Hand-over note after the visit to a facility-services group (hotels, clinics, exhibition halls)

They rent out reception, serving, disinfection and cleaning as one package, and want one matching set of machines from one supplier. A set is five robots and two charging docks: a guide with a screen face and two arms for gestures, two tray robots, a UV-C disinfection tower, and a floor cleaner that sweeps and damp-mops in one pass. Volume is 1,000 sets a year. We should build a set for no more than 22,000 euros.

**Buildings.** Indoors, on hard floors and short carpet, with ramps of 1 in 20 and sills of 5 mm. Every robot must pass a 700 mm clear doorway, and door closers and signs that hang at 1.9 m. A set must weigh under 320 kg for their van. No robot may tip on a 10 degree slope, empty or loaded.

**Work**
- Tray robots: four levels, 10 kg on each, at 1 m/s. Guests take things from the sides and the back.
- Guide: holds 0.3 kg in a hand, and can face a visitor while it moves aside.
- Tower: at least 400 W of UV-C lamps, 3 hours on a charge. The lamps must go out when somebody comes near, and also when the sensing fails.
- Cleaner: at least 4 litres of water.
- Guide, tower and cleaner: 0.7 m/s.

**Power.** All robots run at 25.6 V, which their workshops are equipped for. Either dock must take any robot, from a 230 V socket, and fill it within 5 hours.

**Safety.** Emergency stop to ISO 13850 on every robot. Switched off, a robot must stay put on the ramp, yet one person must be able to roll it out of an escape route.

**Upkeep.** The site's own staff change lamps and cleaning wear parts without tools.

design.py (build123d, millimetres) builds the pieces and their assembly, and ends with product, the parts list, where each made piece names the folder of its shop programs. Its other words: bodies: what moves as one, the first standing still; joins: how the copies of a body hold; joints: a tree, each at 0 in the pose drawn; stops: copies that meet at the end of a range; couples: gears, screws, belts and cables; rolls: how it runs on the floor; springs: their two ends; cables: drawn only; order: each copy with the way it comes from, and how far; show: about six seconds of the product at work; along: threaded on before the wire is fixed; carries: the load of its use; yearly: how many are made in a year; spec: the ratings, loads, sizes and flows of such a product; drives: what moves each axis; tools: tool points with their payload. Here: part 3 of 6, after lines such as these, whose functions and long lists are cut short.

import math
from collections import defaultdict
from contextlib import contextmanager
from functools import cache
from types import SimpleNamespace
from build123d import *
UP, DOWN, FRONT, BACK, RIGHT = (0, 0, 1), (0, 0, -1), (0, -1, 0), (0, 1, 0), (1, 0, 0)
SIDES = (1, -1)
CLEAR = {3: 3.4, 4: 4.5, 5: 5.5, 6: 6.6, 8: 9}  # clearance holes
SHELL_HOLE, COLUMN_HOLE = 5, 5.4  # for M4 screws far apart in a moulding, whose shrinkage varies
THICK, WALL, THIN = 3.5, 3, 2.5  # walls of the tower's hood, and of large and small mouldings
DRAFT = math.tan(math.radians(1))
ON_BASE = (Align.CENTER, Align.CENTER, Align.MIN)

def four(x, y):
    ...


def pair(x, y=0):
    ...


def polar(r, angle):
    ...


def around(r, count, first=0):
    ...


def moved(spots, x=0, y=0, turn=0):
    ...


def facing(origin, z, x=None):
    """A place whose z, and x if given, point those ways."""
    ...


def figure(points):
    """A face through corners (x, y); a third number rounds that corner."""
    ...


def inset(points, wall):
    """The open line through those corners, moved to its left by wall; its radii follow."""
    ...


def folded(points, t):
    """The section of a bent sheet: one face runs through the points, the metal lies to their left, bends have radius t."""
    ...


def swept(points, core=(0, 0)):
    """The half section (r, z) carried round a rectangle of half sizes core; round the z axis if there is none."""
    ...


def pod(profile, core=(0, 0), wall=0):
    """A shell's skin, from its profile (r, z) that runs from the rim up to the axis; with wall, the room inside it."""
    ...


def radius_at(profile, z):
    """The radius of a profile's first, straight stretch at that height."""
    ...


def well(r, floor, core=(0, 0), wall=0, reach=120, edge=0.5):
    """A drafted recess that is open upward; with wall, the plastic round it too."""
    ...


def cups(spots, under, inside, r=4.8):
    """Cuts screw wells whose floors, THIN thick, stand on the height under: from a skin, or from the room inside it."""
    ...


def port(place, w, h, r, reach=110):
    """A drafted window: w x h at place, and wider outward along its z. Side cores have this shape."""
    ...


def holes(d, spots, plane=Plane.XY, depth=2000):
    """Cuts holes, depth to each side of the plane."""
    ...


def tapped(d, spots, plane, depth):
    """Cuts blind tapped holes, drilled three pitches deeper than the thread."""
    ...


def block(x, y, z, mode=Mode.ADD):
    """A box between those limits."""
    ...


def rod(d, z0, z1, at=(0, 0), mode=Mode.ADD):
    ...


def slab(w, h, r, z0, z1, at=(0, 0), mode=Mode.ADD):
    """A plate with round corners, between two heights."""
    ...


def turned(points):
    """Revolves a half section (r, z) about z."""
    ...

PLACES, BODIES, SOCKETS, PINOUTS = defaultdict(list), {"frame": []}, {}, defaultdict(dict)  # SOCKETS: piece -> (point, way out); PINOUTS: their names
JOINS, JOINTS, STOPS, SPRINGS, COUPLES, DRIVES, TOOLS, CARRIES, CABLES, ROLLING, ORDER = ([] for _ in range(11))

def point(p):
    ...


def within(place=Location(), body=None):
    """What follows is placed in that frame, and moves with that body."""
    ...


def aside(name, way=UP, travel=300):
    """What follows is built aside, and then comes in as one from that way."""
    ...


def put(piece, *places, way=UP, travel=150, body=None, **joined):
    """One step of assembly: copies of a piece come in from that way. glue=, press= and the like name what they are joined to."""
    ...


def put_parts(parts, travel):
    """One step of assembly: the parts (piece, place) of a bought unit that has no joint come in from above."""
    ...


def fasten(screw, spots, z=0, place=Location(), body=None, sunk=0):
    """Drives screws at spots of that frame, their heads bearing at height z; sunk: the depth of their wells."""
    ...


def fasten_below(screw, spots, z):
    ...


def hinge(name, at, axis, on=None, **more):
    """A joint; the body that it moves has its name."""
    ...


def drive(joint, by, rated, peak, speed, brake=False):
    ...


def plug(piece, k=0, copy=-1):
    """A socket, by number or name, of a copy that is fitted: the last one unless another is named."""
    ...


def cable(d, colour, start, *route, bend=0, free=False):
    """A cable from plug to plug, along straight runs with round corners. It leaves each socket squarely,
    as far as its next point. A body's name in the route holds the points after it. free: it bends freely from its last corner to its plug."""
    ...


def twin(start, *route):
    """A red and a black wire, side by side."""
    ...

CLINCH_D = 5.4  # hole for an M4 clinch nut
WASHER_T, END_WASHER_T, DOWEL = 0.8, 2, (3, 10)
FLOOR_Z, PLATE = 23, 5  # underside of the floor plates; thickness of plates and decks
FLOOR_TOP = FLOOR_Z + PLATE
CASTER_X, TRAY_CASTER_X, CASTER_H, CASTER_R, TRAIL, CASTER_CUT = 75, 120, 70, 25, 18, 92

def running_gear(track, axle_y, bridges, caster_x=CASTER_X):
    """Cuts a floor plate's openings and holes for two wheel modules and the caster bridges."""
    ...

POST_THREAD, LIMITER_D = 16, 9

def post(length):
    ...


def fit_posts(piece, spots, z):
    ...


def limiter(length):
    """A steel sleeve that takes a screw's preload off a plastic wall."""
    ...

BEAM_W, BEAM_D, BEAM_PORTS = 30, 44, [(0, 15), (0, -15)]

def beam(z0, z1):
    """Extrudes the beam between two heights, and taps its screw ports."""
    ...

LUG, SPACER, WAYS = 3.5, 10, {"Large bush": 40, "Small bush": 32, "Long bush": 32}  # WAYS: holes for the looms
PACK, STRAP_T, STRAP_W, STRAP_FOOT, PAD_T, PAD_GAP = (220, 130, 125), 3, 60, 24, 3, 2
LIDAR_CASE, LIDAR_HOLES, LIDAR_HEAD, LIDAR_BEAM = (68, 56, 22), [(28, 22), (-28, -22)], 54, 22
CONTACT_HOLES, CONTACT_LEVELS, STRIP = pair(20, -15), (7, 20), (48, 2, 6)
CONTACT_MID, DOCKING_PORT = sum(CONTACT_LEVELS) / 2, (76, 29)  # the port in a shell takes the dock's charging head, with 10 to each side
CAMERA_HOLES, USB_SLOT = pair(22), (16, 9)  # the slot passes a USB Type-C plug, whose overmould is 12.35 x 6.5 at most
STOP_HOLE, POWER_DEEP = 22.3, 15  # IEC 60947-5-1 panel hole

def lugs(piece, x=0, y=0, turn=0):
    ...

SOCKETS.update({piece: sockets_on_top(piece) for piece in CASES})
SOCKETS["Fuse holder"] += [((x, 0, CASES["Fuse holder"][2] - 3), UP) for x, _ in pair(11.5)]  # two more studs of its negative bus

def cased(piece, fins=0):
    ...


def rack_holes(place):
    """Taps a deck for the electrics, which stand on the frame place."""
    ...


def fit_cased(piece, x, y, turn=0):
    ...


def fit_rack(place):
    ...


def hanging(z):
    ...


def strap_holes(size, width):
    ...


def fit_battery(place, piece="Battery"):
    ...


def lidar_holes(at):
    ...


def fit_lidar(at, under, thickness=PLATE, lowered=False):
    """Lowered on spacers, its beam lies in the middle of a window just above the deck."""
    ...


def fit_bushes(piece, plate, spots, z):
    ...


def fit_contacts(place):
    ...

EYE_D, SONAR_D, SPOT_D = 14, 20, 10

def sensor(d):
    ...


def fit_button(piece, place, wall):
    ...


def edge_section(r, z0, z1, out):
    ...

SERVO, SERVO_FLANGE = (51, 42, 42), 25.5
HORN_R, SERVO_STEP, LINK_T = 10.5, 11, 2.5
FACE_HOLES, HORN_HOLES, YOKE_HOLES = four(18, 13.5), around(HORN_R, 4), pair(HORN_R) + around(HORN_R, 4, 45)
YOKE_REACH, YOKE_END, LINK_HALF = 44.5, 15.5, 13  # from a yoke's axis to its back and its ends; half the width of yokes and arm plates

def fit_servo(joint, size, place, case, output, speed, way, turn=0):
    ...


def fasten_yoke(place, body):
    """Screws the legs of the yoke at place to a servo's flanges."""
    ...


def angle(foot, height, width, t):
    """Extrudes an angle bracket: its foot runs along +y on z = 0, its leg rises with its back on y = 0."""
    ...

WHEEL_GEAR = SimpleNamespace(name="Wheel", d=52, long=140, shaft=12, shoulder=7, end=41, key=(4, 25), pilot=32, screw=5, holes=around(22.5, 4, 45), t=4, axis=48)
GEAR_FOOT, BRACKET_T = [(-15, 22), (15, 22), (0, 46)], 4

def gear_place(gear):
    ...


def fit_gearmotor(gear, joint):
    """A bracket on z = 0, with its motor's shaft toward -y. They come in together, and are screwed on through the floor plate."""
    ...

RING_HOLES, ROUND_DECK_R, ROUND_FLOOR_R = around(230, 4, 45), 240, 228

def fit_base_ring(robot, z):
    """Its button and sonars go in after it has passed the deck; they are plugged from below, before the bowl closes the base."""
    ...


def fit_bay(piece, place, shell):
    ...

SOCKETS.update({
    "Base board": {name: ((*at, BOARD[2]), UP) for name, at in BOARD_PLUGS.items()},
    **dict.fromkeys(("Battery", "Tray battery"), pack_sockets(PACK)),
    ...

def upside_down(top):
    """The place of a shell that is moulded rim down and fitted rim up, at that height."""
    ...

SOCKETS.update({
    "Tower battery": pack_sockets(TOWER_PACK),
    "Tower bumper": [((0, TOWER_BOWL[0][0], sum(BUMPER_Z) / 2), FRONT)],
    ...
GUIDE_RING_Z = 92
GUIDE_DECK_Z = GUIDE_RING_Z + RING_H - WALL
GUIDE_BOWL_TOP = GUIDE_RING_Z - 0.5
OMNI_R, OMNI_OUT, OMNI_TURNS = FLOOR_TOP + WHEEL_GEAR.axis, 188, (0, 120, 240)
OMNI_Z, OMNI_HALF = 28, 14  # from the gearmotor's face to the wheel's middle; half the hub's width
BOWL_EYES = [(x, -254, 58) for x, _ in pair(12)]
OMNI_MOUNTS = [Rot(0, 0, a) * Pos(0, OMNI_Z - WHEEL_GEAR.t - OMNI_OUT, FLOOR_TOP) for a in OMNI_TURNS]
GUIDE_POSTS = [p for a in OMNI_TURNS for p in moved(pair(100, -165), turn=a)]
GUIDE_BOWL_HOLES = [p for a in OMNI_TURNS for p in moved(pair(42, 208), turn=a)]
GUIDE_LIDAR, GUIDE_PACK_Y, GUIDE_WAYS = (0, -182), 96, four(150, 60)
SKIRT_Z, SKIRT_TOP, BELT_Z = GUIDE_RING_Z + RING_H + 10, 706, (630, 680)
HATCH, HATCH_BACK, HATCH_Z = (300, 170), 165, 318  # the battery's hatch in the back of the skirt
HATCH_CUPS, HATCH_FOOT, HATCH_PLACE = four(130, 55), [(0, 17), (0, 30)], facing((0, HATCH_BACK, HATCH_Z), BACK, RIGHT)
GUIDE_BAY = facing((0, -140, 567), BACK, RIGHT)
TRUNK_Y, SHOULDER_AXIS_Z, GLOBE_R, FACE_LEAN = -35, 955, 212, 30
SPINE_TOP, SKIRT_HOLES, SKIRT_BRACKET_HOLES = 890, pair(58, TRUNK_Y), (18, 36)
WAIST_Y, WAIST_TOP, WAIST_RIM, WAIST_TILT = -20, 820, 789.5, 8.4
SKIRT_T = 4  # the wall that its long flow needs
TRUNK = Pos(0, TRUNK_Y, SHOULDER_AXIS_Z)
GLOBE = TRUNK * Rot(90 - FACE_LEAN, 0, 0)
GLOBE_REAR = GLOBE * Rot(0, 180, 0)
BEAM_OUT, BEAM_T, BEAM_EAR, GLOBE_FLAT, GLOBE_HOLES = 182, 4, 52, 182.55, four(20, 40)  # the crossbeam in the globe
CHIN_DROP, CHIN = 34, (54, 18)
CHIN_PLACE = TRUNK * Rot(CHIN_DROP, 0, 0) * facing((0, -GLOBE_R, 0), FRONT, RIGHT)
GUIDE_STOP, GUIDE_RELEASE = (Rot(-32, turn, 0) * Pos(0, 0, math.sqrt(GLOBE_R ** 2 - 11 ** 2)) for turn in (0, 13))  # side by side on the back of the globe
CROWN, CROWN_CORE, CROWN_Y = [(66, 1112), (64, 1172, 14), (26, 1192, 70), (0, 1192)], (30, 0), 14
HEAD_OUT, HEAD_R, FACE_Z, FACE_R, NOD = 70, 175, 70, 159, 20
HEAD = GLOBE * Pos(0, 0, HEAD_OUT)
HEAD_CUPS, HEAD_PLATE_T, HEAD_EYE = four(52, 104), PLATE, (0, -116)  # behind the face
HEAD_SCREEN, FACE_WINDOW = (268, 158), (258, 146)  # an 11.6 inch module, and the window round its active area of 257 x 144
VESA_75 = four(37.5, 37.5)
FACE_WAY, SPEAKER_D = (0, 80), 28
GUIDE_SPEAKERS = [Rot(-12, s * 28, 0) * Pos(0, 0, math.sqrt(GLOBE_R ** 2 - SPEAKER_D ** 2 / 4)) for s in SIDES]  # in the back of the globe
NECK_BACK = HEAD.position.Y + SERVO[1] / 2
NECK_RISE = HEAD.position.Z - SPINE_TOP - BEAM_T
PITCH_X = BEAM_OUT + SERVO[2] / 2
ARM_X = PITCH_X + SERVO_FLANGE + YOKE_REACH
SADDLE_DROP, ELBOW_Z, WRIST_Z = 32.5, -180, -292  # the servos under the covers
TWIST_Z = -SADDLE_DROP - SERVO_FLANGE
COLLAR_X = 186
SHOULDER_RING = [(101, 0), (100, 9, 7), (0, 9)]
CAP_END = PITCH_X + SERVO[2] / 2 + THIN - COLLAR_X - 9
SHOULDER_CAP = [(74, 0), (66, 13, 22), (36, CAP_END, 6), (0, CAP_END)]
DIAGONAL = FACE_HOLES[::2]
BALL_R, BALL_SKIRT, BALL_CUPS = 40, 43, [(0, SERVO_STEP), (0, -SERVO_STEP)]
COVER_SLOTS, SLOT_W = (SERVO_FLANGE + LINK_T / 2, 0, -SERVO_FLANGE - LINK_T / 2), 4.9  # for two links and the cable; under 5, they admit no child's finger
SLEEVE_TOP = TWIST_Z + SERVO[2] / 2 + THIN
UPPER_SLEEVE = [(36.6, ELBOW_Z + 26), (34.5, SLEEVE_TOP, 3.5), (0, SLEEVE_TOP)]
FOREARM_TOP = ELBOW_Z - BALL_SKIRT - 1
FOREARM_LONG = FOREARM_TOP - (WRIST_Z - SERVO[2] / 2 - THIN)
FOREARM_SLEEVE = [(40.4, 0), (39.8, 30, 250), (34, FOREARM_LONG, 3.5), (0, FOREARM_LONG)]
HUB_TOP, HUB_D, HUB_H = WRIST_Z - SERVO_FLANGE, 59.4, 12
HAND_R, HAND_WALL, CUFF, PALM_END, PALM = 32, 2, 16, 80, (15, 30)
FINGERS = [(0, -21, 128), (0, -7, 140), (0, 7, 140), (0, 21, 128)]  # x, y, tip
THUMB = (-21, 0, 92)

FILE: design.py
def make_neck_bracket():
    with BuildPart() as part:
        angle(TRUNK_Y + 26 - NECK_BACK, NECK_RISE + SERVO_STEP + 7, 40, BRACKET_T)
        holes(CLEAR[3], moved(around(SERVO_STEP, 4), 0, NECK_RISE), Plane.XZ)
        holes(CLEAR[6], moved(BEAM_PORTS, 0, TRUNK_Y - NECK_BACK))
    return part.part


def make_head_plate():
    with BuildPart() as part:
        slab(130, 230, 12, YOKE_REACH, YOKE_REACH + HEAD_PLATE_T)
        holes(3, pair(HORN_R))
        holes(4, HEAD_CUPS)
        holes(CLEAR[4], VESA_75)
        holes(WAYS["Small bush"], [FACE_WAY])
    return part.part


def display(w, h, depth, vesa):
    """A display module, its glass on z = 0."""
    with BuildPart() as part:
        slab(w, h, 3, -9, 0)
        slab(120, 120, 6, -depth, -9)
        holes(4, vesa, Plane.XY.offset(-depth), 8)
    return part.part


HEAD_SCREEN_DEEP = FACE_Z - YOKE_REACH - HEAD_PLATE_T


def make_face_display():
    with BuildPart() as part:
        add(display(*HEAD_SCREEN, HEAD_SCREEN_DEEP, VESA_75))
        holes(40, [(0, 0)], Plane.XY.offset(-HEAD_SCREEN_DEEP), 5)
    return part.part


@cache
def head_body(wall=0):
    with BuildPart() as part:
        with Locations(Rot(0, 0, 45)):
            Sphere(HEAD_R - wall, arc_size1=-3 if wall else 0, align=None)
        split(bisect_by=Plane.XY.offset(FACE_Z - wall), keep=Keep.BOTTOM)
        cups(HEAD_CUPS, YOKE_REACH + HEAD_PLATE_T, wall)
    return part.part


def make_head_shell():
    with BuildPart() as part:
        add(head_body())
        add(head_body(WALL), mode=Mode.SUBTRACT)
        slab(HEAD_SCREEN[0] + 2, HEAD_SCREEN[1] + 2, 4, FACE_Z - 5, FACE_Z + 1, mode=Mode.SUBTRACT)
        holes(CLEAR[4], HEAD_CUPS)
        holes(EYE_D + 1, [HEAD_EYE])
    return part.part


def make_face_panel():
    with BuildPart() as part:
        rod(2 * FACE_R, FACE_Z, FACE_Z + 2)
        slab(*FACE_WINDOW, 2, 0, 100, mode=Mode.SUBTRACT)
        holes(EYE_D + 0.1, [HEAD_EYE])
    return part.part


def make_shoulder_ring():
    with BuildPart() as part:
        add(pod(SHOULDER_RING))
        add(pod(SHOULDER_RING, wall=THIN), mode=Mode.SUBTRACT)
        holes(136, [(0, 0)])
    return part.part


def make_shoulder_cap():
    with BuildPart() as part:
        add(pod(SHOULDER_CAP))
        add(pod(SHOULDER_CAP, wall=THIN), mode=Mode.SUBTRACT)
        holes(32, [(0, 0)])
        holes(CLEAR[3], DIAGONAL)
    return part.part


def make_saddle():
    out = SERVO[1] / 2 + LINK_T
    with BuildPart() as part:
        extrude(Plane.XZ * folded([(-out, 6), (-out, -SADDLE_DROP), (out, -SADDLE_DROP), (out, 6)], LINK_T), 17, both=True)
        holes(CLEAR[3], pair(SERVO_STEP), Plane.YZ)
        holes(CLEAR[3], HORN_HOLES)
        holes(9, [(0, 0)])
    return part.part


def make_upper_arm_plate():
    """Its x is height on the arm."""
    with BuildPart() as part:
        extrude(figure([(ELBOW_Z - 15, -LINK_HALF, 12), (TWIST_Z + 17, -LINK_HALF, 3), (TWIST_Z + 17, LINK_HALF, 3), (ELBOW_Z - 15, LINK_HALF, 12)]), LINK_T, dir=UP)
        holes(CLEAR[3], moved(pair(SERVO_STEP), TWIST_Z) + moved(pair(HORN_R), ELBOW_Z))
    return part.part


def make_forearm_plate():
    with BuildPart() as part:
        slab(ELBOW_Z - WRIST_Z + 34, 2 * LINK_HALF, 4, 0, LINK_T, ((ELBOW_Z + WRIST_Z) / 2, 0))
        holes(CLEAR[3], moved(pair(SERVO_STEP), ELBOW_Z) + moved(pair(SERVO_STEP), WRIST_Z))
    return part.part


@cache
def ball_body(wall=0):
    r = BALL_R - wall
    with BuildPart() as part:
        with BuildSketch(Plane.XZ):
            with BuildLine():
                RadiusArc((0, r), (r, 0), r)
                Polyline((r, 0), (r + 0.5, -BALL_SKIRT - bool(wall)), (0, -BALL_SKIRT - bool(wall)), (0, r))
            make_face()
        revolve(axis=Axis.Z)
        cups(BALL_CUPS, SERVO[0] / 2, wall, 3.4)
    return part.part


def make_joint_cover():
    """For shoulder and elbow. Its slots let what passes through it swing from -x to +z."""
    with BuildPart() as part:
        add(ball_body())
        add(ball_body(THIN), mode=Mode.SUBTRACT)
        for y in COVER_SLOTS:
            extrude(Pos(-17, y, -BALL_SKIRT) * figure(four(34, SLOT_W / 2)), BALL_SKIRT + BALL_R + 1, dir=UP, taper=0.55, mode=Mode.SUBTRACT)
        holes(CLEAR[3], BALL_CUPS)
    return part.part


def sleeve(profile):
    add(pod(profile))
    add(pod(profile, wall=THIN), mode=Mode.SUBTRACT)
    holes(32, [(0, 0)])
    holes(CLEAR[3], DIAGONAL)


def make_upper_arm_cover():
    with BuildPart() as part:
        sleeve(UPPER_SLEEVE)
        with Locations(facing((0, 0, ELBOW_Z), FRONT, DOWN)):
            Cylinder(BALL_R + 2, 60, align=ON_BASE, mode=Mode.SUBTRACT)  # room for the bent elbow
    return part.part


def make_forearm_cover():
    with BuildPart() as part:
        sleeve(FOREARM_SLEEVE)
    return part.part


WRIST_HUB = [(HUB_D / 2, 0), (HUB_D / 2, HUB_H - 0.5), (HUB_D / 2 - 0.5, HUB_H)]
HAND_SCREWS = [facing((0, s * HUB_D / 2, HUB_H / 2), (0, s, 0)) for s in SIDES]


def make_wrist_hub():
    with BuildPart() as part:
        turned([(0, 0), *WRIST_HUB, (0, HUB_H)])
        holes(CLEAR[3], HORN_HOLES)
        for place in HAND_SCREWS:
            tapped(3, [(0, 0)], Plane(place), 8)
    return part.part


@cache
def hand_body(wall=0):
    """Cuff, palm, four fingers and a thumb, pointing along +z."""
    r = HAND_R - wall
    with BuildPart() as part:
        turned([(0, -bool(wall)), (r, -bool(wall)), (r - 0.2, CUFF), (0, CUFF)])
        with BuildSketch(Plane.XY.offset(CUFF)):
            Circle(r - 0.2)
        with BuildSketch(Plane.XY.offset(PALM_END - wall)):
            Ellipse(PALM[0] - wall, PALM[1] - wall)
        loft(ruled=True)
        for x, y, tip, root, thick in [*((*f, PALM_END - 8, 6.2) for f in FINGERS), (*THUMB, CUFF + 2, 7.5)]:
            with Locations((x, y)):
                add(swept([(0, root), (thick - wall, root), (thick - 1 - wall, tip - wall, thick - 1.8 - wall), (0, tip - wall)]))
    return part.part


def make_hand():
    with BuildPart() as part:
        add(hand_body())
        add(hand_body(HAND_WALL), mode=Mode.SUBTRACT)
        for place in HAND_SCREWS:
            holes(CLEAR[3], [(0, 0)], Plane(place), 5)
    return part.part


SOCKETS.update({"Chin camera": [((CHIN[0] / 2 - 8, 0, -9), RIGHT)], "Face display": [((0, 70, -9), DOWN)], "Speaker": [((x, 0, -9), DOWN) for x, _ in pair(5)]})


def fit_side_plates(piece, way, out, z, body, step=SERVO_STEP, screw="Button screw M3x8", new=True):
    """Two arm plates on the faces that look that way, each with two screws about the height z."""
    for s in SIDES:
        with within(facing(Vector(way) * s * out, Vector(way) * s, UP), body):
            if new:
                put(piece, travel=20)
            fasten(screw, moved(pair(step), z), LINK_T)


def fit_joint_cover(place, body):
    with within(place, body):
        put("Joint cover", travel=200)
        fasten("Button screw M3x8", BALL_CUPS, SERVO[0] / 2 + THIN)


def fit_shoulder(s, side):
    """The pitch servo, on the crossbeam's ear."""
    joint = hinge(f"guide {side} pitch", (s * PITCH_X, 0, 0), (-1, 0, 0), range=[-40, 170])
    fit_servo(joint, "Large", facing((s * PITCH_X, 0, 0), (s, 0, 0), UP), "frame", joint, 90, (s, 0, 0))
    fasten("Button screw M3x8", FACE_HOLES, place=facing((s * (BEAM_OUT - BEAM_T), 0, 0), (-s, 0, 0), UP))


def wire_arm(s, side, pitch, roll, twist, elbow):
    """The bus runs from servo to servo: through the hollow outputs of pitch and twist, and past roll and elbow in their covers' middle slots.
    There it plugs in at a corner of the case, which swings as far to one side as to the other."""
    large, small, back = "Large servo case", "Small servo case", s * (PITCH_X - SERVO_FLANGE - ARM_X - 12)
    cable(3, "black", plug(large, "-z1", SIDES.index(s)), (back, 0, -20), (back, 0, 0), pitch, (-s * 34, 0, 0), (0, 0, 0), plug(large, f"corner {-s}"), free=True)
    cable(3, "black", plug(large, "-x"), (0, 0, 0), roll, (0, 0, TWIST_Z - 37), twist, (0, 0, TWIST_Z - 37), plug(small, "-z0"))
    cable(3, "black", plug(small, "-z1"), (0, 0, -104), twist, (0, 0, -104), (0, 0, -125), (0, 0, ELBOW_Z), plug(small, "corner 1", -3), free=True)
    cable(3, "black", plug(small, "-x", -3), (0, 0, ELBOW_Z - 42), elbow, (0, 0, WRIST_Z + 38), plug(small, "+z0", -2))

def fit_arm(s, side):
    pitch, outward = f"guide {side} pitch", (s, 0, 0)
    with within(facing((s * COLLAR_X, 0, 0), outward, UP)):
        with aside(f"{side} shoulder cap", travel=60):
            put("Shoulder cap", Pos(0, 0, SHOULDER_RING[-1][1]), glue=put("Shoulder ring"))
        fasten("Button screw M3x8", DIAGONAL, SHOULDER_RING[-1][1] + CAP_END)
    with within(Pos(s * ARM_X, 0, 0)):
        inward = Rot(0, 0, 90 - 90 * s)
        roll = hinge(f"guide {side} roll", (0, 0, 0), (0, -s, 0), on=pitch, range=[0, 90])
        twist = hinge(f"guide {side} twist", (0, 0, TWIST_Z), (0, 0, -s), on=roll, range=[-90, 90])
        elbow = hinge(f"guide {side} elbow", (0, 0, ELBOW_Z), (-1, 0, 0), on=twist, range=[0, 90])
        wrist = hinge(f"guide {side} wrist", (0, 0, WRIST_Z), (0, 0, -s), on=elbow, range=[-90, 90])
        yoke = put("Yoke", inward, way=outward, travel=40, body=pitch)
        put("Grommet", inward * facing((LINK_T - YOKE_REACH, 0, 0), RIGHT), way=outward, travel=20, body=pitch, press=yoke)
        fasten("Button screw M3x6", YOKE_HOLES, place=inward * facing((LINK_T - YOKE_REACH, 0, 0), RIGHT, BACK), body=pitch)
        with aside(f"{side} arm", outward, 120):
            fit_servo(elbow, "Small", facing((0, 0, ELBOW_Z), RIGHT, UP), elbow, twist, 120, UP)
            fit_side_plates("Forearm plate", BACK, SERVO[1] / 2, ELBOW_Z, elbow)
            fit_servo(wrist, "Small", Pos(0, 0, WRIST_Z), elbow, wrist, 120, DOWN)
            fit_side_plates("Forearm plate", BACK, SERVO[1] / 2, WRIST_Z, elbow, new=False)
            with within(upside_down(FOREARM_TOP), elbow):
                put("Forearm cover", travel=100)
                fasten("Button screw M3x8", DIAGONAL, FOREARM_LONG)
            with within(upside_down(HUB_TOP), wrist):
                put("Wrist hub", travel=30)
                fasten("Button screw M3x16", HORN_HOLES, HUB_H)
                hand = put("Hand", Rot(0, 0, 90 + 90 * s), travel=30)
                for place in HAND_SCREWS:
                    fasten("Button screw M3x8", [(0, 0)], HAND_R - HUB_D / 2, place)
            fit_side_plates("Upper arm plate", RIGHT, SERVO_FLANGE, ELBOW_Z, twist, HORN_R, "Button screw M3x6")
            fit_joint_cover(Pos(0, 0, ELBOW_Z) * Rot(0, 0, 90), elbow)
            fit_servo(twist, "Small", Pos(0, 0, TWIST_Z), twist, roll, 120, UP)
            fit_side_plates("Upper arm plate", RIGHT, SERVO_FLANGE, TWIST_Z, twist, new=False)
            put("Upper arm cover", travel=130, body=twist)
            fasten("Button screw M3x8", DIAGONAL, SLEEVE_TOP, body=twist)
            put("Grommet", Pos(0, 0, LINK_T - SADDLE_DROP), travel=20, body=roll, press=put("Saddle", travel=30, body=roll))
            fasten("Button screw M3x6", HORN_HOLES, LINK_T - SADDLE_DROP, body=roll)
            fit_servo(roll, "Large", facing((0, 0, 0), BACK, UP), roll, pitch, 90, UP)
            for t in SIDES:
                fasten("Button screw M3x8", pair(SERVO_STEP), place=facing((t * (SERVO[1] / 2 + LINK_T), 0, 0), (t, 0, 0), BACK), body=roll)
        fasten_yoke(inward, pitch)
        fit_joint_cover(inward, roll)
        wire_arm(s, side, pitch, roll, twist, elbow)
        TOOLS.append({"on": hand, "at": point((0, 0, HUB_TOP - PALM_END)), "payload_kg": 0.3})


def fit_guide_head():
    nod = hinge("guide head", tuple(HEAD.position), RIGHT, range=[-NOD, NOD])
    fit_servo(nod, "Small", facing(HEAD.position, RIGHT, UP), "frame", nod, 60, FRONT, -FACE_LEAN)
    fasten("Button screw M3x8", around(SERVO_STEP, 4), place=facing((0, NECK_BACK + BRACKET_T, HEAD.position.Z), BACK, RIGHT))
    return nod


def fit_guide_face(nod):
    yoke = facing((0, 0, 0), BACK, DOWN)
    with within(HEAD, nod):
        with aside("face plate", travel=100):
            fit_bushes("Small bush", put("Head plate"), [FACE_WAY], YOKE_REACH + HEAD_PLATE_T)
            put("Face display", Pos(0, 0, FACE_Z))
            fasten_below("Button screw M4x12", VESA_75, YOKE_REACH)
            put("Yoke", yoke, way=DOWN)
            fasten_below("Button screw M3x8", pair(HORN_R), YOKE_REACH - LINK_T)
        fasten_yoke(yoke, nod)
        shell = put("Head shell")
        fasten("Button screw M4x8", HEAD_CUPS, YOKE_REACH + HEAD_PLATE_T + THIN)
        put("Camera", Pos(*HEAD_EYE, FACE_Z + 2), travel=30, glue=put("Face panel", travel=30, glue=shell))  # double-sided tape, which is cut to reach the screws


def build_guide():
    """The battery comes out through its hatch. The floor plate unscrews from below, and bares the electrics."""
    put("Guide floor")
    for k, mount in enumerate(OMNI_MOUNTS):
        with within(mount):
            joint = hinge(f"guide wheel {k + 1}", (0, 0, WHEEL_GEAR.axis), FRONT)
            drive(joint, fit_gearmotor(WHEEL_GEAR, joint), 4, 9, round(math.degrees(1000 / OMNI_R)), brake=True)
            with within(gear_place(WHEEL_GEAR) * Pos(0, 0, OMNI_Z), joint):
                put("Omni wheel", travel=40)
                put("End washer", Pos(0, 0, OMNI_HALF), travel=20)
                fasten("Button screw M4x10", [(0, 0)], OMNI_HALF + END_WASHER_T)
    fit_contacts(Pos(0, ROUND_FLOOR_R, FLOOR_TOP))
    fit_posts("Guide post", GUIDE_POSTS, FLOOR_TOP)
    with aside("guide deck"):
        fit_bushes("Large bush", put("Guide deck"), GUIDE_WAYS, GUIDE_DECK_Z)
        put("Spine", Pos(0, TRUNK_Y))
        fasten_below("Button screw M6x20", moved(BEAM_PORTS, 0, TRUNK_Y), GUIDE_DECK_Z - PLATE)
        fit_rack(hanging(GUIDE_DECK_Z - PLATE))
        fit_lidar(GUIDE_LIDAR, GUIDE_DECK_Z - PLATE, lowered=True)
    fasten("Button screw M6x16", GUIDE_POSTS, GUIDE_DECK_Z)
    ring = fit_base_ring("guide", GUIDE_RING_Z)
    fasten("Button screw M4x8", RING_HOLES, GUIDE_DECK_Z + WALL)
    with aside("guide bowl", DOWN):
        bowl = put("Guide bowl", upside_down(GUIDE_BOWL_TOP))
        put("Camera", *(facing(at, FRONT) for at in BOWL_EYES), way=FRONT, travel=30, glue=bowl)
    fasten_below("Button screw M4x8", GUIDE_BOWL_HOLES, FLOOR_Z - WALL)
    fit_battery(Pos(0, GUIDE_PACK_Y, GUIDE_DECK_Z))
    for at in pair(HATCH_CUPS[0][0], HATCH_BACK):
        with within(Pos(*at, GUIDE_DECK_Z) * Rot(0, 0, 180)):
            put("Hatch bracket")
            fasten("Button screw M4x10", HATCH_FOOT, BRACKET_T)
    put("Lidar window", travel=700, glue=ring)
    for s in SIDES:
        with within(facing((s * BEAM_W / 2, TRUNK_Y, SKIRT_TOP - SKIRT_T), DOWN, (0, s, 0))):
            put("Skirt bracket", way=BACK, travel=30)
            fasten("Button screw M4x10", [(0, z) for z in SKIRT_BRACKET_HOLES], place=facing((0, BRACKET_T, 0), BACK, (-1, 0, 0)))
    skirt = put("Skirt", travel=700)
    with within(HATCH_PLACE):
        put("Battery hatch", travel=100)
        fasten("Button screw M4x8", HATCH_CUPS, THIN, sunk=50)
    put("Belt", travel=300, glue=skirt)
    fit_bay("Guide bay", GUIDE_BAY, skirt)
    put("Waist", Pos(0, WAIST_Y) * upside_down(WAIST_TOP), travel=200)
    fasten("Button screw M4x12", SKIRT_HOLES, SKIRT_TOP + WALL)
    with aside("rear of the globe", travel=200), within(GLOBE_REAR):
        rear = put("Globe rear")
        for place in GUIDE_SPEAKERS:
            with within(place):
                put("Speaker", travel=20, glue=rear)
        twin(plug("Speaker", 0, 0), (0, 0, GLOBE_R - 45), plug("Speaker", 1, 1))
        for piece, place in (("Stop button", GUIDE_STOP), ("Release button", GUIDE_RELEASE)):
            fit_button(piece, place, WALL + 0.25)
    with aside("shoulders", tuple(GLOBE.z_axis.direction), 300):
        with within(TRUNK):
            put("Crossbeam")
            for s, side in zip(SIDES, ("left", "right")):
                fit_shoulder(s, side)
    with aside("neck", travel=60):
        put("Neck bracket", Pos(0, NECK_BACK, SPINE_TOP + BEAM_T))
        nod = fit_guide_head()
    fasten("Button screw M6x20", moved(BEAM_PORTS, 0, TRUNK_Y), SPINE_TOP + BEAM_T + BRACKET_T)
    fit_guide_face(nod)
    with aside("front of the globe", tuple(GLOBE.z_axis.direction), 200):
        front = put("Globe front", GLOBE)
        put("Face bezel", HEAD, way=tuple(-GLOBE.z_axis.direction), glue=front)
        put("Crown", Pos(0, CROWN_Y), glue=front)
        with within(CHIN_PLACE):
            put("Chin camera", travel=30, glue=front)
    for s in SIDES:
        fasten("Button screw M4x8", GLOBE_HOLES, place=GLOBE * facing((s * (GLOBE_FLAT + WALL - 0.38), 0, 0), (s, 0, 0), BACK))
    for s, side in zip(SIDES, ("left", "right")):
        with within(TRUNK):
            fit_arm(s, side)


# ================================================================ the tray robot and its dock
TRAY_TRACK, TRAY_POSTS = 396, four(192, 125)
TRAY_BRIDGES, TRAY_PACK = (-192, 178), (-4, 60)  # against the column's weight, the front casters stand far forward and the battery behind the axle
TRAY_CORE, SLOT_Z, SLOT_END, BASE_TOP = (120, 145), 238, -16, 264
TRAY_BASE = [(110, 56), (107, 175, 400), (93, BASE_TOP, 4), (0, BASE_TOP)]
TRAY_DECK_Z, TRAY_DECK_T, TRAY_LIDAR, TRAY_FLOOR_BACK = SLOT_Z - WALL, 6, (0, -182), 244
BASE_HOLES, BASE_CUPS, DECK_CUPS = pair(176, -90), pair(56, 196), pair(150, -50) + pair(140, 176)
TRAY_WAYS = pair(80, -172)
BASE_SONARS, BASE_SONAR_Z, BASE_CAMERA_Z = (-127, -98, 98, 127), 208, 203
BASE_FRONT = -TRAY_CORE[1] - 102
CAMERA_BACK, CAMERA_T, CAMERA_FEET = BASE_FRONT + 25, 2, pair(48, 16)  # the depth camera's bracket under the deck
CAMERA_DROP = TRAY_DECK_Z - TRAY_DECK_T - BASE_CAMERA_Z
BASE_LEAN = math.degrees(math.atan2(TRAY_BASE[0][0] - TRAY_BASE[1][0], TRAY_BASE[1][1] - TRAY_BASE[0][1]))
TRAY_POWER = facing((-TRAY_CORE[0] - radius_at(TRAY_BASE, 133), 104, 133), (-1, 0, 0), FRONT) * Rot(-BASE_LEAN, 0, 0)
DECK_TOP, DECK_WELL = 322, dict(r=56, floor=302, core=(116, 100))
DECK_SHELL, DECK_CORE, DECK_WELL_Y = [(86, BASE_TOP + 1), (82, DECK_TOP, 3), (0, DECK_TOP)], (112, 149), 60
DECK_NOSE, NOSE_Y = 35, 190  # how much tighter the deck's front corners are, where they carry the column
PILLAR_W, PILLAR_TURN = 20, 15  # a pillar in the lidar slot, under each of those corners
UPRIGHTS, UPRIGHT_TOP = pair(135, -174), 1005
UPRIGHT_FRONT, UPRIGHT_BACK, UPRIGHT_OUT = UPRIGHTS[0][1] - BEAM_D / 2, UPRIGHTS[0][1] + BEAM_D / 2, UPRIGHTS[0][0] + BEAM_W / 2

# The column's two shells part at SEAM_Y; in their frames y is height and z points away from the seam
SEAM_Y, COLUMN_HALF, COLUMN_H, COLUMN_DEEP = -165, 190, 1080, 70
FRONT_FRAME, REAR_FRAME = facing((0, SEAM_Y, 0), FRONT, RIGHT), facing((0, SEAM_Y, 0), BACK, (-1, 0, 0))
COLUMN_CORE, COLUMN_MID = (COLUMN_HALF - 55, 400), COLUMN_H - 455
COLUMN_FRONT, COLUMN_REAR = [(55, 0), (53.8, COLUMN_DEEP, 44), (0, COLUMN_DEEP)], [(55, 0), (53.8, 70), (0, 70)]
REAR_DEEP, FOOT_DEEP = UPRIGHT_BACK + WALL - SEAM_Y, 62
AD_Z, AD_WINDOW, AD_PANEL, VESA_100 = 713, (258, 458), (280, 480), four(50, 50)  # the window is the active area of a 20.7 inch panel
AD_DEEP = UPRIGHT_FRONT - 2 - (SEAM_Y - COLUMN_DEEP + WALL + 0.5)
COLUMN_SCREWS, BOSS_Z = [p for z in (420, 640, 960) for p in pair(168, z)], 42
REAR_HOLES, MOUNT_HOLES = pair(126, 400) + pair(126, 985), pair(126, AD_Z + 45) + pair(126, AD_Z - 45)
COLUMN_EYE_Z, NOTCH_Z = 1002, 1020
TRAY_LEVELS, TRAY_SIZE, TRAY_Y, TRAY_DEEP = (510, 726, 942), (380, 378), 44, 15
TRAY = [(56, 0), (50, TRAY_DEEP, 6), (0, TRAY_DEEP)]
TRAY_HOLES, SHELF_T, SHELF_HOLES, SHELF_END = moved(four(120, 125), 0, TRAY_Y - 5), 2, (-17, -41), 190

# The head's frame has its z out of the face
TRAY_HEAD = Pos(0, -200, 1141) * Rot(53, 0, 0)
HEAD_CORE, HEAD_SEAM, HEAD_BACK = (80, 45), -22, 58
HEAD_FRONT, HEAD_REAR = [(70, HEAD_SEAM), (69.5, 0, 9), (0, 0)], [(70, -HEAD_SEAM), (69, HEAD_BACK, 30), (0, HEAD_BACK)]
GLASS, GLASS_Y, HEAD_WELL = (272, 184), 12, 10
TABLET, TABLET_WINDOW = (229, 149), (219, 138)  # a 10.1 inch module, and the window round its active area of 217 x 136
HEAD_SCREWS, HEAD_STOP, SPEAKER, SPEAKER_Y = pair(46, -38) + pair(46, 6), (0, 58), (76, 9), -96
HEAD_WAY, HEAD_WAY_D, HEAD_RELEASE = (0, -38), 30, (60, HEAD_STOP[1])  # the brakes' release button is beside the stop button
HEAD_SOCKET = facing((-HEAD_CORE[0] - 68.7, 27, 36), (-1, 0, math.tan(math.radians(15))), BACK)  # in the rear shell's frame
DOCK_Y, DOCK_CORE, DOCK_FOOT = 346, (148, 58), 13
DOCK_REACH = 143  # from the dock's middle to its strips; the head is long enough to pass the tower's bumper
TRAY_CONTACTS = DOCK_Y - DOCK_REACH
DOCK = [(32, DOCK_FOOT + PLATE), (26.5, 325, 16), (0, 325)]
DOCK_HOLES, DOCK_FEET, EARTH_AT, CHARGER_AT = pair(124), four(130, 50), (-95, 68), (0, 2)
CHARGING_HEAD = Pos(0, -DOCK_REACH, FLOOR_TOP) * Rot(0, 0, 180)  # its strips' faces lie on y = 0
HEAD_HALF, HEAD_LEVELS, HEAD_FOOT_Y, HEAD_FOOT_Z = 28, (2.5, 24.5), -72, DOCK_FOOT + PLATE - FLOOR_TOP
HEAD_FEET = moved(four(34, 8), 0, HEAD_FOOT_Y)


def plan(core, r, z0, z1, mode=Mode.ADD):
    slab(2 * (core[0] + r), 2 * (core[1] + r), r, z0, z1, mode=mode)


def make_tray_floor():
    with BuildPart() as part:
        plan(TRAY_CORE, TRAY_FLOOR_BACK - TRAY_CORE[1], FLOOR_Z, FLOOR_TOP)
        running_gear(TRAY_TRACK, 0, TRAY_BRIDGES, TRAY_CASTER_X)
        holes(CLEAR[6], TRAY_POSTS)
        holes(4, moved(strap_holes(PACK, STRAP_W), *TRAY_PACK) + moved(CONTACT_HOLES, 0, TRAY_CONTACTS))
    return part.part


def make_tray_post():
    return post(TRAY_DECK_Z - TRAY_DECK_T - FLOOR_TOP)


def make_tray_deck():
    with BuildPart() as part:
        plan(TRAY_CORE, 88, TRAY_DECK_Z - TRAY_DECK_T, TRAY_DECK_Z)
        rack_holes(hanging(TRAY_DECK_Z - TRAY_DECK_T))
        lidar_holes(TRAY_LIDAR)
        holes(CLEAR[6], TRAY_POSTS + [p for at in UPRIGHTS for p in moved(BEAM_PORTS, *at)])
        holes(4, BASE_HOLES + BASE_CUPS + DECK_CUPS + moved(CAMERA_FEET, 0, CAMERA_BACK))
        holes(WAYS["Long bush"], TRAY_WAYS)
    return part.part


def make_camera_bracket():
    with BuildPart() as part:
        angle(23, CAMERA_DROP + 10, 112, CAMERA_T)
        slab(LIDAR_CASE[0] + 4, 30, 3, -1, 5, (0, 26.5), Mode.SUBTRACT)
        holes(CLEAR[4], CAMERA_FEET)
        holes(CLEAR[3], moved(CAMERA_HOLES, 0, CAMERA_DROP), Plane.XZ)
        extrude(Plane.XZ * figure([(x, z + CAMERA_DROP, 3) for x, z in four(USB_SLOT[0] / 2, USB_SLOT[1] / 2)]), 5, both=True, mode=Mode.SUBTRACT)
    return part.part


def make_upright():
    with BuildPart() as part:
        beam(TRAY_DECK_Z, UPRIGHT_TOP)
        holes(5, [(0, z + dz) for z in TRAY_LEVELS for dz in SHELF_HOLES], Plane.YZ)
        inset_x = UPRIGHTS[0][0] - REAR_HOLES[0][0]
        for spots, y in ((REAR_HOLES, BEAM_D / 2), (MOUNT_HOLES, -BEAM_D / 2)):
            tapped(4, [p for _, z in spots[::2] for p in pair(inset_x, z)], Plane.XZ.offset(-y), 8)
    return part.part


def through_holes(z0, z1):
    """Cuts the ways of uprights and looms through the base's shells."""
    for at in UPRIGHTS:
        slab(BEAM_W + 3, BEAM_D + 3, 2, z0, z1, at, Mode.SUBTRACT)
    for at in TRAY_WAYS:
        rod(38, z0, z1, at, Mode.SUBTRACT)


def slot_holes():
    """Cuts what passes through the floor of the lidar slot."""
    through_holes(TRAY_DECK_Z - 1, BASE_TOP)
    slab(72, 62, 10, TRAY_DECK_Z - 1, BASE_TOP, TRAY_LIDAR, Mode.SUBTRACT)
    holes(17, DECK_CUPS[:2] + TRAY_POSTS[2:], Plane.XY.offset(SLOT_Z), 4)
    holes(SHELL_HOLE, BASE_HOLES, Plane.XY.offset(SLOT_Z), 4)


@cache
def tray_base_body(wall=0):
    with BuildPart() as part:
        add(pod(TRAY_BASE, TRAY_CORE, wall))
        step = inset([(SLOT_END + 10, 290), (SLOT_END, SLOT_Z, 6), (-300, SLOT_Z)], wall)
        extrude(Plane.YZ * figure([*step, (-300, 290)]), 300, both=True, mode=Mode.SUBTRACT)
        cups(BASE_CUPS, TRAY_DECK_Z, wall)
    return part.part


def base_ports():
    return [port(facing((0, BASE_FRONT, BASE_CAMERA_Z), FRONT, RIGHT), 83.9, 17.9, 8.95),
            *(port(facing((x, BASE_FRONT, BASE_SONAR_Z), FRONT, RIGHT), SONAR_D - 0.1, SONAR_D - 0.1, SONAR_D / 2 - 0.05) for x in BASE_SONARS)]


def make_tray_base():
    with BuildPart() as part:
        add(tray_base_body())
        add(tray_base_body(WALL), mode=Mode.SUBTRACT)
        slot_holes()
        holes(SHELL_HOLE, BASE_CUPS)
        holes(18, DECK_CUPS[2:])
        add(base_ports(), mode=Mode.SUBTRACT)
        holes(STOP_HOLE, [(0, 0)], Plane(TRAY_POWER), 6)
    return part.part


def make_slot_liner():
    with BuildPart() as part:
        plan(TRAY_CORE, 96, SLOT_Z, SLOT_Z + 2)
        block((-300, 300), (SLOT_END - 6, 300), (0, 300), Mode.SUBTRACT)
        slot_holes()
    return part.part


def make_sonar():
    return sensor(SONAR_D)


def make_tray_bumper():
    with BuildPart() as part:
        add(swept([(0, 50), *edge_section(TRAY_BASE[0][0], 50, 66, 8)[1:3], (0, 66)], TRAY_CORE))
        plan(TRAY_CORE, TRAY_BASE[0][0], 0, 100, Mode.SUBTRACT)
        block((-300, 300), (SLOT_END, 300), (0, 100), Mode.SUBTRACT)
    return part.part


@cache
def deck_shell_body(wall=0):
    with BuildPart() as part:
        nose = pod([(r - DECK_NOSE * bool(r), *rest) for r, *rest in DECK_SHELL], (DECK_CORE[0] + DECK_NOSE, NOSE_Y), wall)
        add(pod(DECK_SHELL, DECK_CORE, wall).split(Plane.XZ, Keep.BOTTOM))
        add(nose.split(Plane.XZ, Keep.TOP))
        add(Pos(0, DECK_WELL_Y) * well(**DECK_WELL, wall=wall, edge=3), mode=Mode.SUBTRACT)
        cups(DECK_CUPS, TRAY_DECK_Z, wall)
        if not wall:  # the cups reach below the rim
            with Locations(*DECK_CUPS):
                add(well(4.8, TRAY_DECK_Z + THIN, wall=THIN, reach=40))
            cups(DECK_CUPS, TRAY_DECK_Z, wall)
    return part.part


def make_deck_shell():
    with BuildPart() as part:
        add(deck_shell_body())
        add(deck_shell_body(WALL), mode=Mode.SUBTRACT)
        r, rim = DECK_SHELL[0][0] - DECK_NOSE, DECK_SHELL[0][1]
        for s in SIDES:
            with BuildSketch(Plane(facing((s * (DECK_CORE[0] + DECK_NOSE), -NOSE_Y, rim), DOWN, (*polar(s, -s * PILLAR_TURN), 0)))):
                Circle(r - 0.05)
                Circle(r - WALL + 0.05, mode=Mode.SUBTRACT)
                Rectangle(r, PILLAR_W, align=(Align.MIN, Align.CENTER), mode=Mode.INTERSECT)
            extrude(amount=rim - SLOT_Z - 2.3, taper=0.55)
        through_holes(DECK_TOP - 5, DECK_TOP + 1)
        holes(SHELL_HOLE, DECK_CUPS)
    return part.part


def make_deck_mat():
    with BuildPart() as part:
        plan(DECK_WELL["core"], DECK_WELL["r"] - 4, 0, 2)
    return part.part


def make_display_mount():
    with BuildPart() as part:
        slab(280, 120, 6, 0, 2, (0, AD_Z))
        holes(CLEAR[4], MOUNT_HOLES + moved(VESA_100, 0, AD_Z))
        holes(50, [(0, AD_Z)])
    return part.part


def make_advertising_display():
    return display(*AD_PANEL, AD_DEEP, VESA_100)


def column_foot():
    """Cuts a column shell off, with draft, where it stands on the deck."""
    split(bisect_by=Plane((0, DECK_TOP + 0.2, 0), z_dir=(0, 1, -0.6 * DRAFT)))


@cache
def column_front_skin():
    with BuildPart() as part:
        add(Pos(0, COLUMN_MID) * pod(COLUMN_FRONT, COLUMN_CORE))
        column_foot()
        add(Pos(0, NOTCH_Z + 100) * well(66, -5, (87, 34), edge=0), mode=Mode.SUBTRACT)  # the head sits in this notch
    return part.part


def make_column_front():
    with BuildPart() as part:
        add(column_front_skin())
        add(Pos(0, COLUMN_MID) * pod(COLUMN_FRONT, COLUMN_CORE, WALL), mode=Mode.SUBTRACT)
        slab(*AD_WINDOW, 34, COLUMN_DEEP - 5, 100, (0, AD_Z), Mode.SUBTRACT)
        holes(EYE_D + 0.1, [(0, COLUMN_EYE_Z)])
        with BuildPart(mode=Mode.PRIVATE) as bosses:
            with Locations(*((*p, BOSS_Z) for p in COLUMN_SCREWS)):
                Cone(3.7, 4, 28, align=ON_BASE)
                Cone(1.6, 1.3, 28, align=ON_BASE, mode=Mode.SUBTRACT)
            add(Pos(0, COLUMN_MID) * pod(COLUMN_FRONT, COLUMN_CORE, WALL / 2), mode=Mode.INTERSECT)
        add(bosses.part)
    return part.part


@cache
def column_rear_body(wall=0):
    side = inset([(COLUMN_H + 20, REAR_DEEP), (DECK_TOP + 9, REAR_DEEP, 44), (DECK_TOP + 6, FOOT_DEEP), (DECK_TOP - 20, FOOT_DEEP)], wall)
    with BuildPart() as part:
        add(Pos(0, COLUMN_MID) * pod(COLUMN_REAR, COLUMN_CORE, wall))
        extrude(Plane.YZ * figure([*side, (DECK_TOP - 20, -2), (COLUMN_H + 20, -2)]), 200, both=True, mode=Mode.INTERSECT)
        if not wall:  # the cups reach past the seam, to the front shell's bosses
            column_foot()
            with Locations(*COLUMN_SCREWS):
                add(well(4.8, THIN - BOSS_Z, wall=THIN, reach=BOSS_Z + 4))
        cups(COLUMN_SCREWS, -BOSS_Z, wall)
    return part.part


def make_column_rear():
    with BuildPart() as part:
        add(column_rear_body())
        add(column_rear_body(WALL), mode=Mode.SUBTRACT)
        holes(CLEAR[4], COLUMN_SCREWS)
        holes(COLUMN_HOLE, REAR_HOLES)
        for z in TRAY_LEVELS:
            for at in pair(UPRIGHT_OUT + SHELF_T / 2, z - 29):
                slab(5, 46, 2, 0, 30, at, Mode.SUBTRACT)
    return part.part


def make_tray_bracket():
    """Its top is z = 0; two tongues reach through the column to the uprights."""
    out, root = UPRIGHT_OUT + SHELF_T, UPRIGHT_BACK + 12
    side = [(SHELF_END, 1), (root, 1), (root, -8), (UPRIGHTS[0][1] - 10, -8, 3), (UPRIGHTS[0][1] - 10, -50, 3), (root + 20, -50, 60), (SHELF_END, -15)]
    with BuildPart() as part:
        extrude(Plane.XZ * folded([(out, -50), (out, 0), (-out, 0), (-out, -50)], SHELF_T), 200, both=True)
        extrude(Plane.YZ * figure(side), 200, both=True, mode=Mode.INTERSECT)
        holes(CLEAR[5], [(UPRIGHTS[0][1], z) for z in SHELF_HOLES], Plane.YZ)
        holes(CLINCH_D, TRAY_HOLES)
        for y in (-45, 100):
            slab(200, 115, 20, -5, 1, (0, y), Mode.SUBTRACT)
    return part.part


TRAY_PAN = (TRAY_SIZE[0] / 2 - TRAY[0][0], TRAY_SIZE[1] / 2 - TRAY[0][0])


def make_tray():
    with BuildPart() as part:
        add(pod(TRAY, TRAY_PAN))
        add(pod(TRAY, TRAY_PAN, WALL), mode=Mode.SUBTRACT)
        holes(SHELL_HOLE, moved(TRAY_HOLES, 0, -TRAY_Y))
    return part.part


def make_head_bracket():
    """It lies on the uprights, and is bent back to lie behind the head."""
    top, low = ((TRAY_HEAD * Pos(0, y, -HEAD_BACK)).position for y in (18, -60))
    knee = low.Y - (low.Z - UPRIGHT_TOP) * (top.Y - low.Y) / (top.Z - low.Z)
    with BuildPart() as part:
        extrude(Plane.YZ * folded([(top.Y, top.Z), (knee, UPRIGHT_TOP), (UPRIGHT_BACK - 1, UPRIGHT_TOP)], BRACKET_T), 58, both=True)
        slab(2 * UPRIGHT_OUT - 4, BEAM_D, 4, UPRIGHT_TOP, UPRIGHT_TOP + BRACKET_T, (0, UPRIGHTS[0][1] - 1))
        holes(CLEAR[6], [p for at in UPRIGHTS for p in moved(BEAM_PORTS, *at)], Plane.XY.offset(UPRIGHT_TOP), 5)
        holes(4, HEAD_SCREWS, Plane(TRAY_HEAD * Pos(0, 0, -HEAD_BACK)), 5)
        holes(HEAD_WAY_D, [HEAD_WAY], Plane(TRAY_HEAD * Pos(0, 0, -HEAD_BACK)), 5)
        holes(22, [(0, UPRIGHTS[0][1] + 2)], Plane.XY.offset(UPRIGHT_TOP), 5)
    return part.part


def make_head_rear():
    with BuildPart() as part:
        add(pod(HEAD_REAR, HEAD_CORE))
        add(pod(HEAD_REAR, HEAD_CORE, WALL), mode=Mode.SUBTRACT)
        holes(CLEAR[4], HEAD_SCREWS)
        holes(HEAD_WAY_D, [HEAD_WAY])
        holes(STOP_HOLE, [HEAD_STOP, HEAD_RELEASE])
        holes(SPOT_D + 0.1, [(0, 0)], Plane(HEAD_SOCKET), 6)
    return part.part


def make_service_socket():
    """Its oblong dust cap lies along the head's side."""
    with BuildPart() as part:
        rod(SPOT_D, -9, 0)
        slab(32, 11, 5.5, 0, 1.2)
    return part.part


@cache
def head_front_body(wall=0):
    with BuildPart() as part:
        add(pod(HEAD_FRONT, HEAD_CORE, wall))
        add(Pos(0, GLASS_Y) * well(4, -HEAD_WELL, (TABLET[0] / 2 - 2, TABLET[1] / 2 - 2), wall), mode=Mode.SUBTRACT)
        if not wall:  # the cups reach past the seam, to the rear shell's floor
            with Locations(*HEAD_SCREWS):
                add(well(4.8, WALL + THIN - HEAD_BACK, wall=THIN, reach=36))
        cups(HEAD_SCREWS, WALL - HEAD_BACK, wall)
    return part.part


def make_head_front():
    with BuildPart() as part:
        add(head_front_body())
        add(head_front_body(WALL), mode=Mode.SUBTRACT)
        holes(CLEAR[4], HEAD_SCREWS)
        holes(20, [(0, -25)])
        slab(SPEAKER[0] + 0.1, SPEAKER[1] + 0.1, 4.55, -5, 1, (0, SPEAKER_Y), Mode.SUBTRACT)
    return part.part


def make_head_glass():
    with BuildPart() as part:
        slab(*GLASS, 52, 0, 2, (0, GLASS_Y))
        slab(*TABLET_WINDOW, 2, 0, 3, (0, GLASS_Y), Mode.SUBTRACT)
    return part.part


def make_head_display():
    with BuildPart() as part:
        slab(*TABLET, 4, -8, 0, (0, GLASS_Y))
        slab(TABLET_WINDOW[0] - 0.4, TABLET_WINDOW[1] - 0.4, 1.8, 0, 2, (0, GLASS_Y))
    return part.part


def make_speaker_bar():
    with BuildPart() as part:
        slab(*SPEAKER, 4.5, -12, 0.3, (0, SPEAKER_Y))
    return part.part


def make_dock_plate():
    with BuildPart() as part:
        plan(DOCK_CORE, 34, DOCK_FOOT, DOCK_FOOT + PLATE)
        holes(CLEAR[6], DOCK_HOLES)
        holes(4, [*lugs("Charger", *CHARGER_AT), EARTH_AT])
        holes(4, HEAD_FEET, Plane(CHARGING_HEAD))
    return part.part


DOCK_POST_TOP, INLET = 285, (27.5, 31)  # cut-out of a fused IEC 60320 C14 inlet
INLET_AT = facing((-DOCK_CORE[0] - radius_at(DOCK, 110), 30, 110), (-1, 0, 0), FRONT)


def make_dock_post():
    return post(DOCK_POST_TOP - DOCK_FOOT - PLATE)


def make_dock_foot():
    with BuildPart() as part:
        turned([(0, 0), (8, 0), (10, DOCK_FOOT), (0, DOCK_FOOT)])
    return part.part


def make_short_sleeve():
    return limiter(THIN)


def make_charger():
    return cased("Charger", 9)


def make_charging_head():
    """It reaches through a robot's docking port, and its tapered nose centres it. The beacon shines between the strips."""
    nose = [(HEAD_HALF, HEAD_FOOT_Y - 13), (HEAD_HALF, -12), (STRIP[0] / 2 + 1, -STRIP[1])]
    with BuildPart() as part:
        extrude(Pos(0, 0, HEAD_LEVELS[0]) * figure(nose + [(-x, y) for x, y in nose[::-1]]), HEAD_LEVELS[1] - HEAD_LEVELS[0], dir=UP)
        slab(2 * HEAD_HALF, 26, 1, HEAD_FOOT_Z, HEAD_LEVELS[0], (0, HEAD_FOOT_Y))
        slab(80, 26, 3, HEAD_FOOT_Z, HEAD_FOOT_Z + LUG, (0, HEAD_FOOT_Y))
        holes(CLEAR[4], HEAD_FEET)
        holes(5, [(0, CONTACT_MID)], Plane.XZ.offset(STRIP[1]), 1)
    return part.part


def make_charging_strip():
    """As the robot presses it."""
    with BuildPart() as part:
        Box(*STRIP, align=(Align.CENTER, Align.MAX, Align.CENTER))
    return part.part


@cache
def dock_body(wall=0):
    with BuildPart() as part:
        add(pod(DOCK, DOCK_CORE, wall))
        cups(DOCK_HOLES, DOCK_POST_TOP, wall, 6.5)
    return part.part


def dock_ports():
    """The inlet's cut-out in one end, and vents in the back: the charger's fan draws air in at the lower ones, and it leaves by the upper."""
    vents = [facing((0, DOCK_CORE[1] + radius_at(DOCK, z), z), BACK, RIGHT) for low in (40, 240) for z in range(low, low + 60, 12)]
    return [port(INLET_AT, INLET[0] + 0.1, INLET[1] + 0.1, 2), *(port(place, 160, 3, 1.4) for place in vents)]


def make_earth_tag():
    with BuildPart() as part:
        rod(9, 0, 0.8)
        block((-14, 0), (-2.2, 2.2), (0, 0.8))
        block((-14, -7), (-2.2, 2.2), (0, 4))
        holes(4.3, [(0, 0)])
    return part.part


def make_mains_inlet():
    with BuildPart() as part:
        slab(*INLET, 2, -18, 0.5)
        slab(INLET[0] + 4, INLET[1] + 4, 2, 0.35, 2.5)
        for s in SIDES:  # barbs that catch behind the wall
            barb = [(s * (INLET[0] / 2 + out), z) for out, z in ((-1, -WALL - 0.15), (0.75, -WALL - 0.15), (0, -WALL - 6), (-1, -WALL - 6))]
            extrude(Plane.XZ * figure(barb), 4, both=True)
        block((-11, 11), (-13.5, -6), (1.9, 3), Mode.SUBTRACT)
        extrude(Pos(0, 5, 2.5) * figure([(-12, -8), (12, -8), (12, 3), (7, 8), (-7, 8), (-12, 3)]), 15, dir=DOWN, mode=Mode.SUBTRACT)
    return part.part


def make_dock_shell():
    with BuildPart() as part:
        add(dock_body())
        add(dock_body(WALL), mode=Mode.SUBTRACT)
        holes(LIMITER_D, DOCK_HOLES)
        add(dock_ports(), mode=Mode.SUBTRACT)
        extrude(Plane.XZ.offset(DOCK_CORE[1]) * figure([(-30.5, 0), (30.5, 0), (29, 56, 1), (-29, 56, 1)]), 40, dir=FRONT, mode=Mode.SUBTRACT)
    return part.part

def build_dock(at):
    """It stands behind a robot; at: its middle."""
    with within(Pos(*at)):
        put("Dock foot", *(Pos(*p) for p in DOCK_FEET), way=DOWN, glue=put("Dock plate"))
        fit_posts("Dock post", DOCK_HOLES, DOCK_FOOT + PLATE)
        with within(Pos(0, 0, DOCK_FOOT + PLATE)):
            fit_cased("Charger", *CHARGER_AT)
            put("Earth tag", Pos(*EARTH_AT), travel=20)  # on a spot kept bare of paint
            fasten("Button screw M4x6", [EARTH_AT], 0.8)
        with within(CHARGING_HEAD):
            put_parts([("Charging head", Pos()), *(("Charging strip", Pos(0, 0, z)) for z in CONTACT_LEVELS)], 60)
            fasten("Button screw M4x8", HEAD_FEET, HEAD_FOOT_Z + LUG)
        shell = put("Dock shell", travel=330)
        put("Short sleeve", *(Pos(*p, DOCK_POST_TOP) for p in DOCK_HOLES), travel=50)
        fasten("Button screw M6x16", DOCK_HOLES, DOCK_POST_TOP + THIN)
        put("Mains inlet", INLET_AT, way=(-1, 0, 0), travel=30, snap=shell)
        cable(6, "black", plug("Mains inlet"), (-130, 30, 110), (-92, 50, 110), plug("Charger", 6))
        cable(2.5, "#9ac21e", plug("Mains inlet", 1), (-148, 24, 116), (-148, EARTH_AT[1], 116), (-148, EARTH_AT[1], 20), plug("Earth tag"))
        for k, (d, colour, socket) in enumerate(((5, "red", 1), (4, "grey", 3), (5, "black", 4))):  # both poles; between them enable, data link and beacon
            cable(d, colour, plug("Charger", socket), (0, 0, 108), plug("Charging head", k))


SOCKETS.update({
    "Sonar": [((x, 0, -9), DOWN) for x, _ in pair(4)],
    "Tray bumper": [((-100, -TRAY_CORE[1] - TRAY_BASE[0][0], 53), BACK)],
    "Advertising display": [((x, 0, -AD_DEEP), DOWN) for x, _ in pair(9)],
    "Head display": [((0, -25, -8), DOWN)],
    "Speaker bar": [((0, SPEAKER_Y, -12), DOWN)],
    "Service socket": SOCKETS["Camera"],
    "Charging head": [((x, HEAD_FOOT_Y, HEAD_LEVELS[1]), UP) for x in (16, 0, -16)],
    "Mains inlet": [((0, 0, -18), DOWN), ((6, 6, -18), DOWN)],
    "Earth tag": [((-14, 0, 2), (-1, 0, 0))],
})
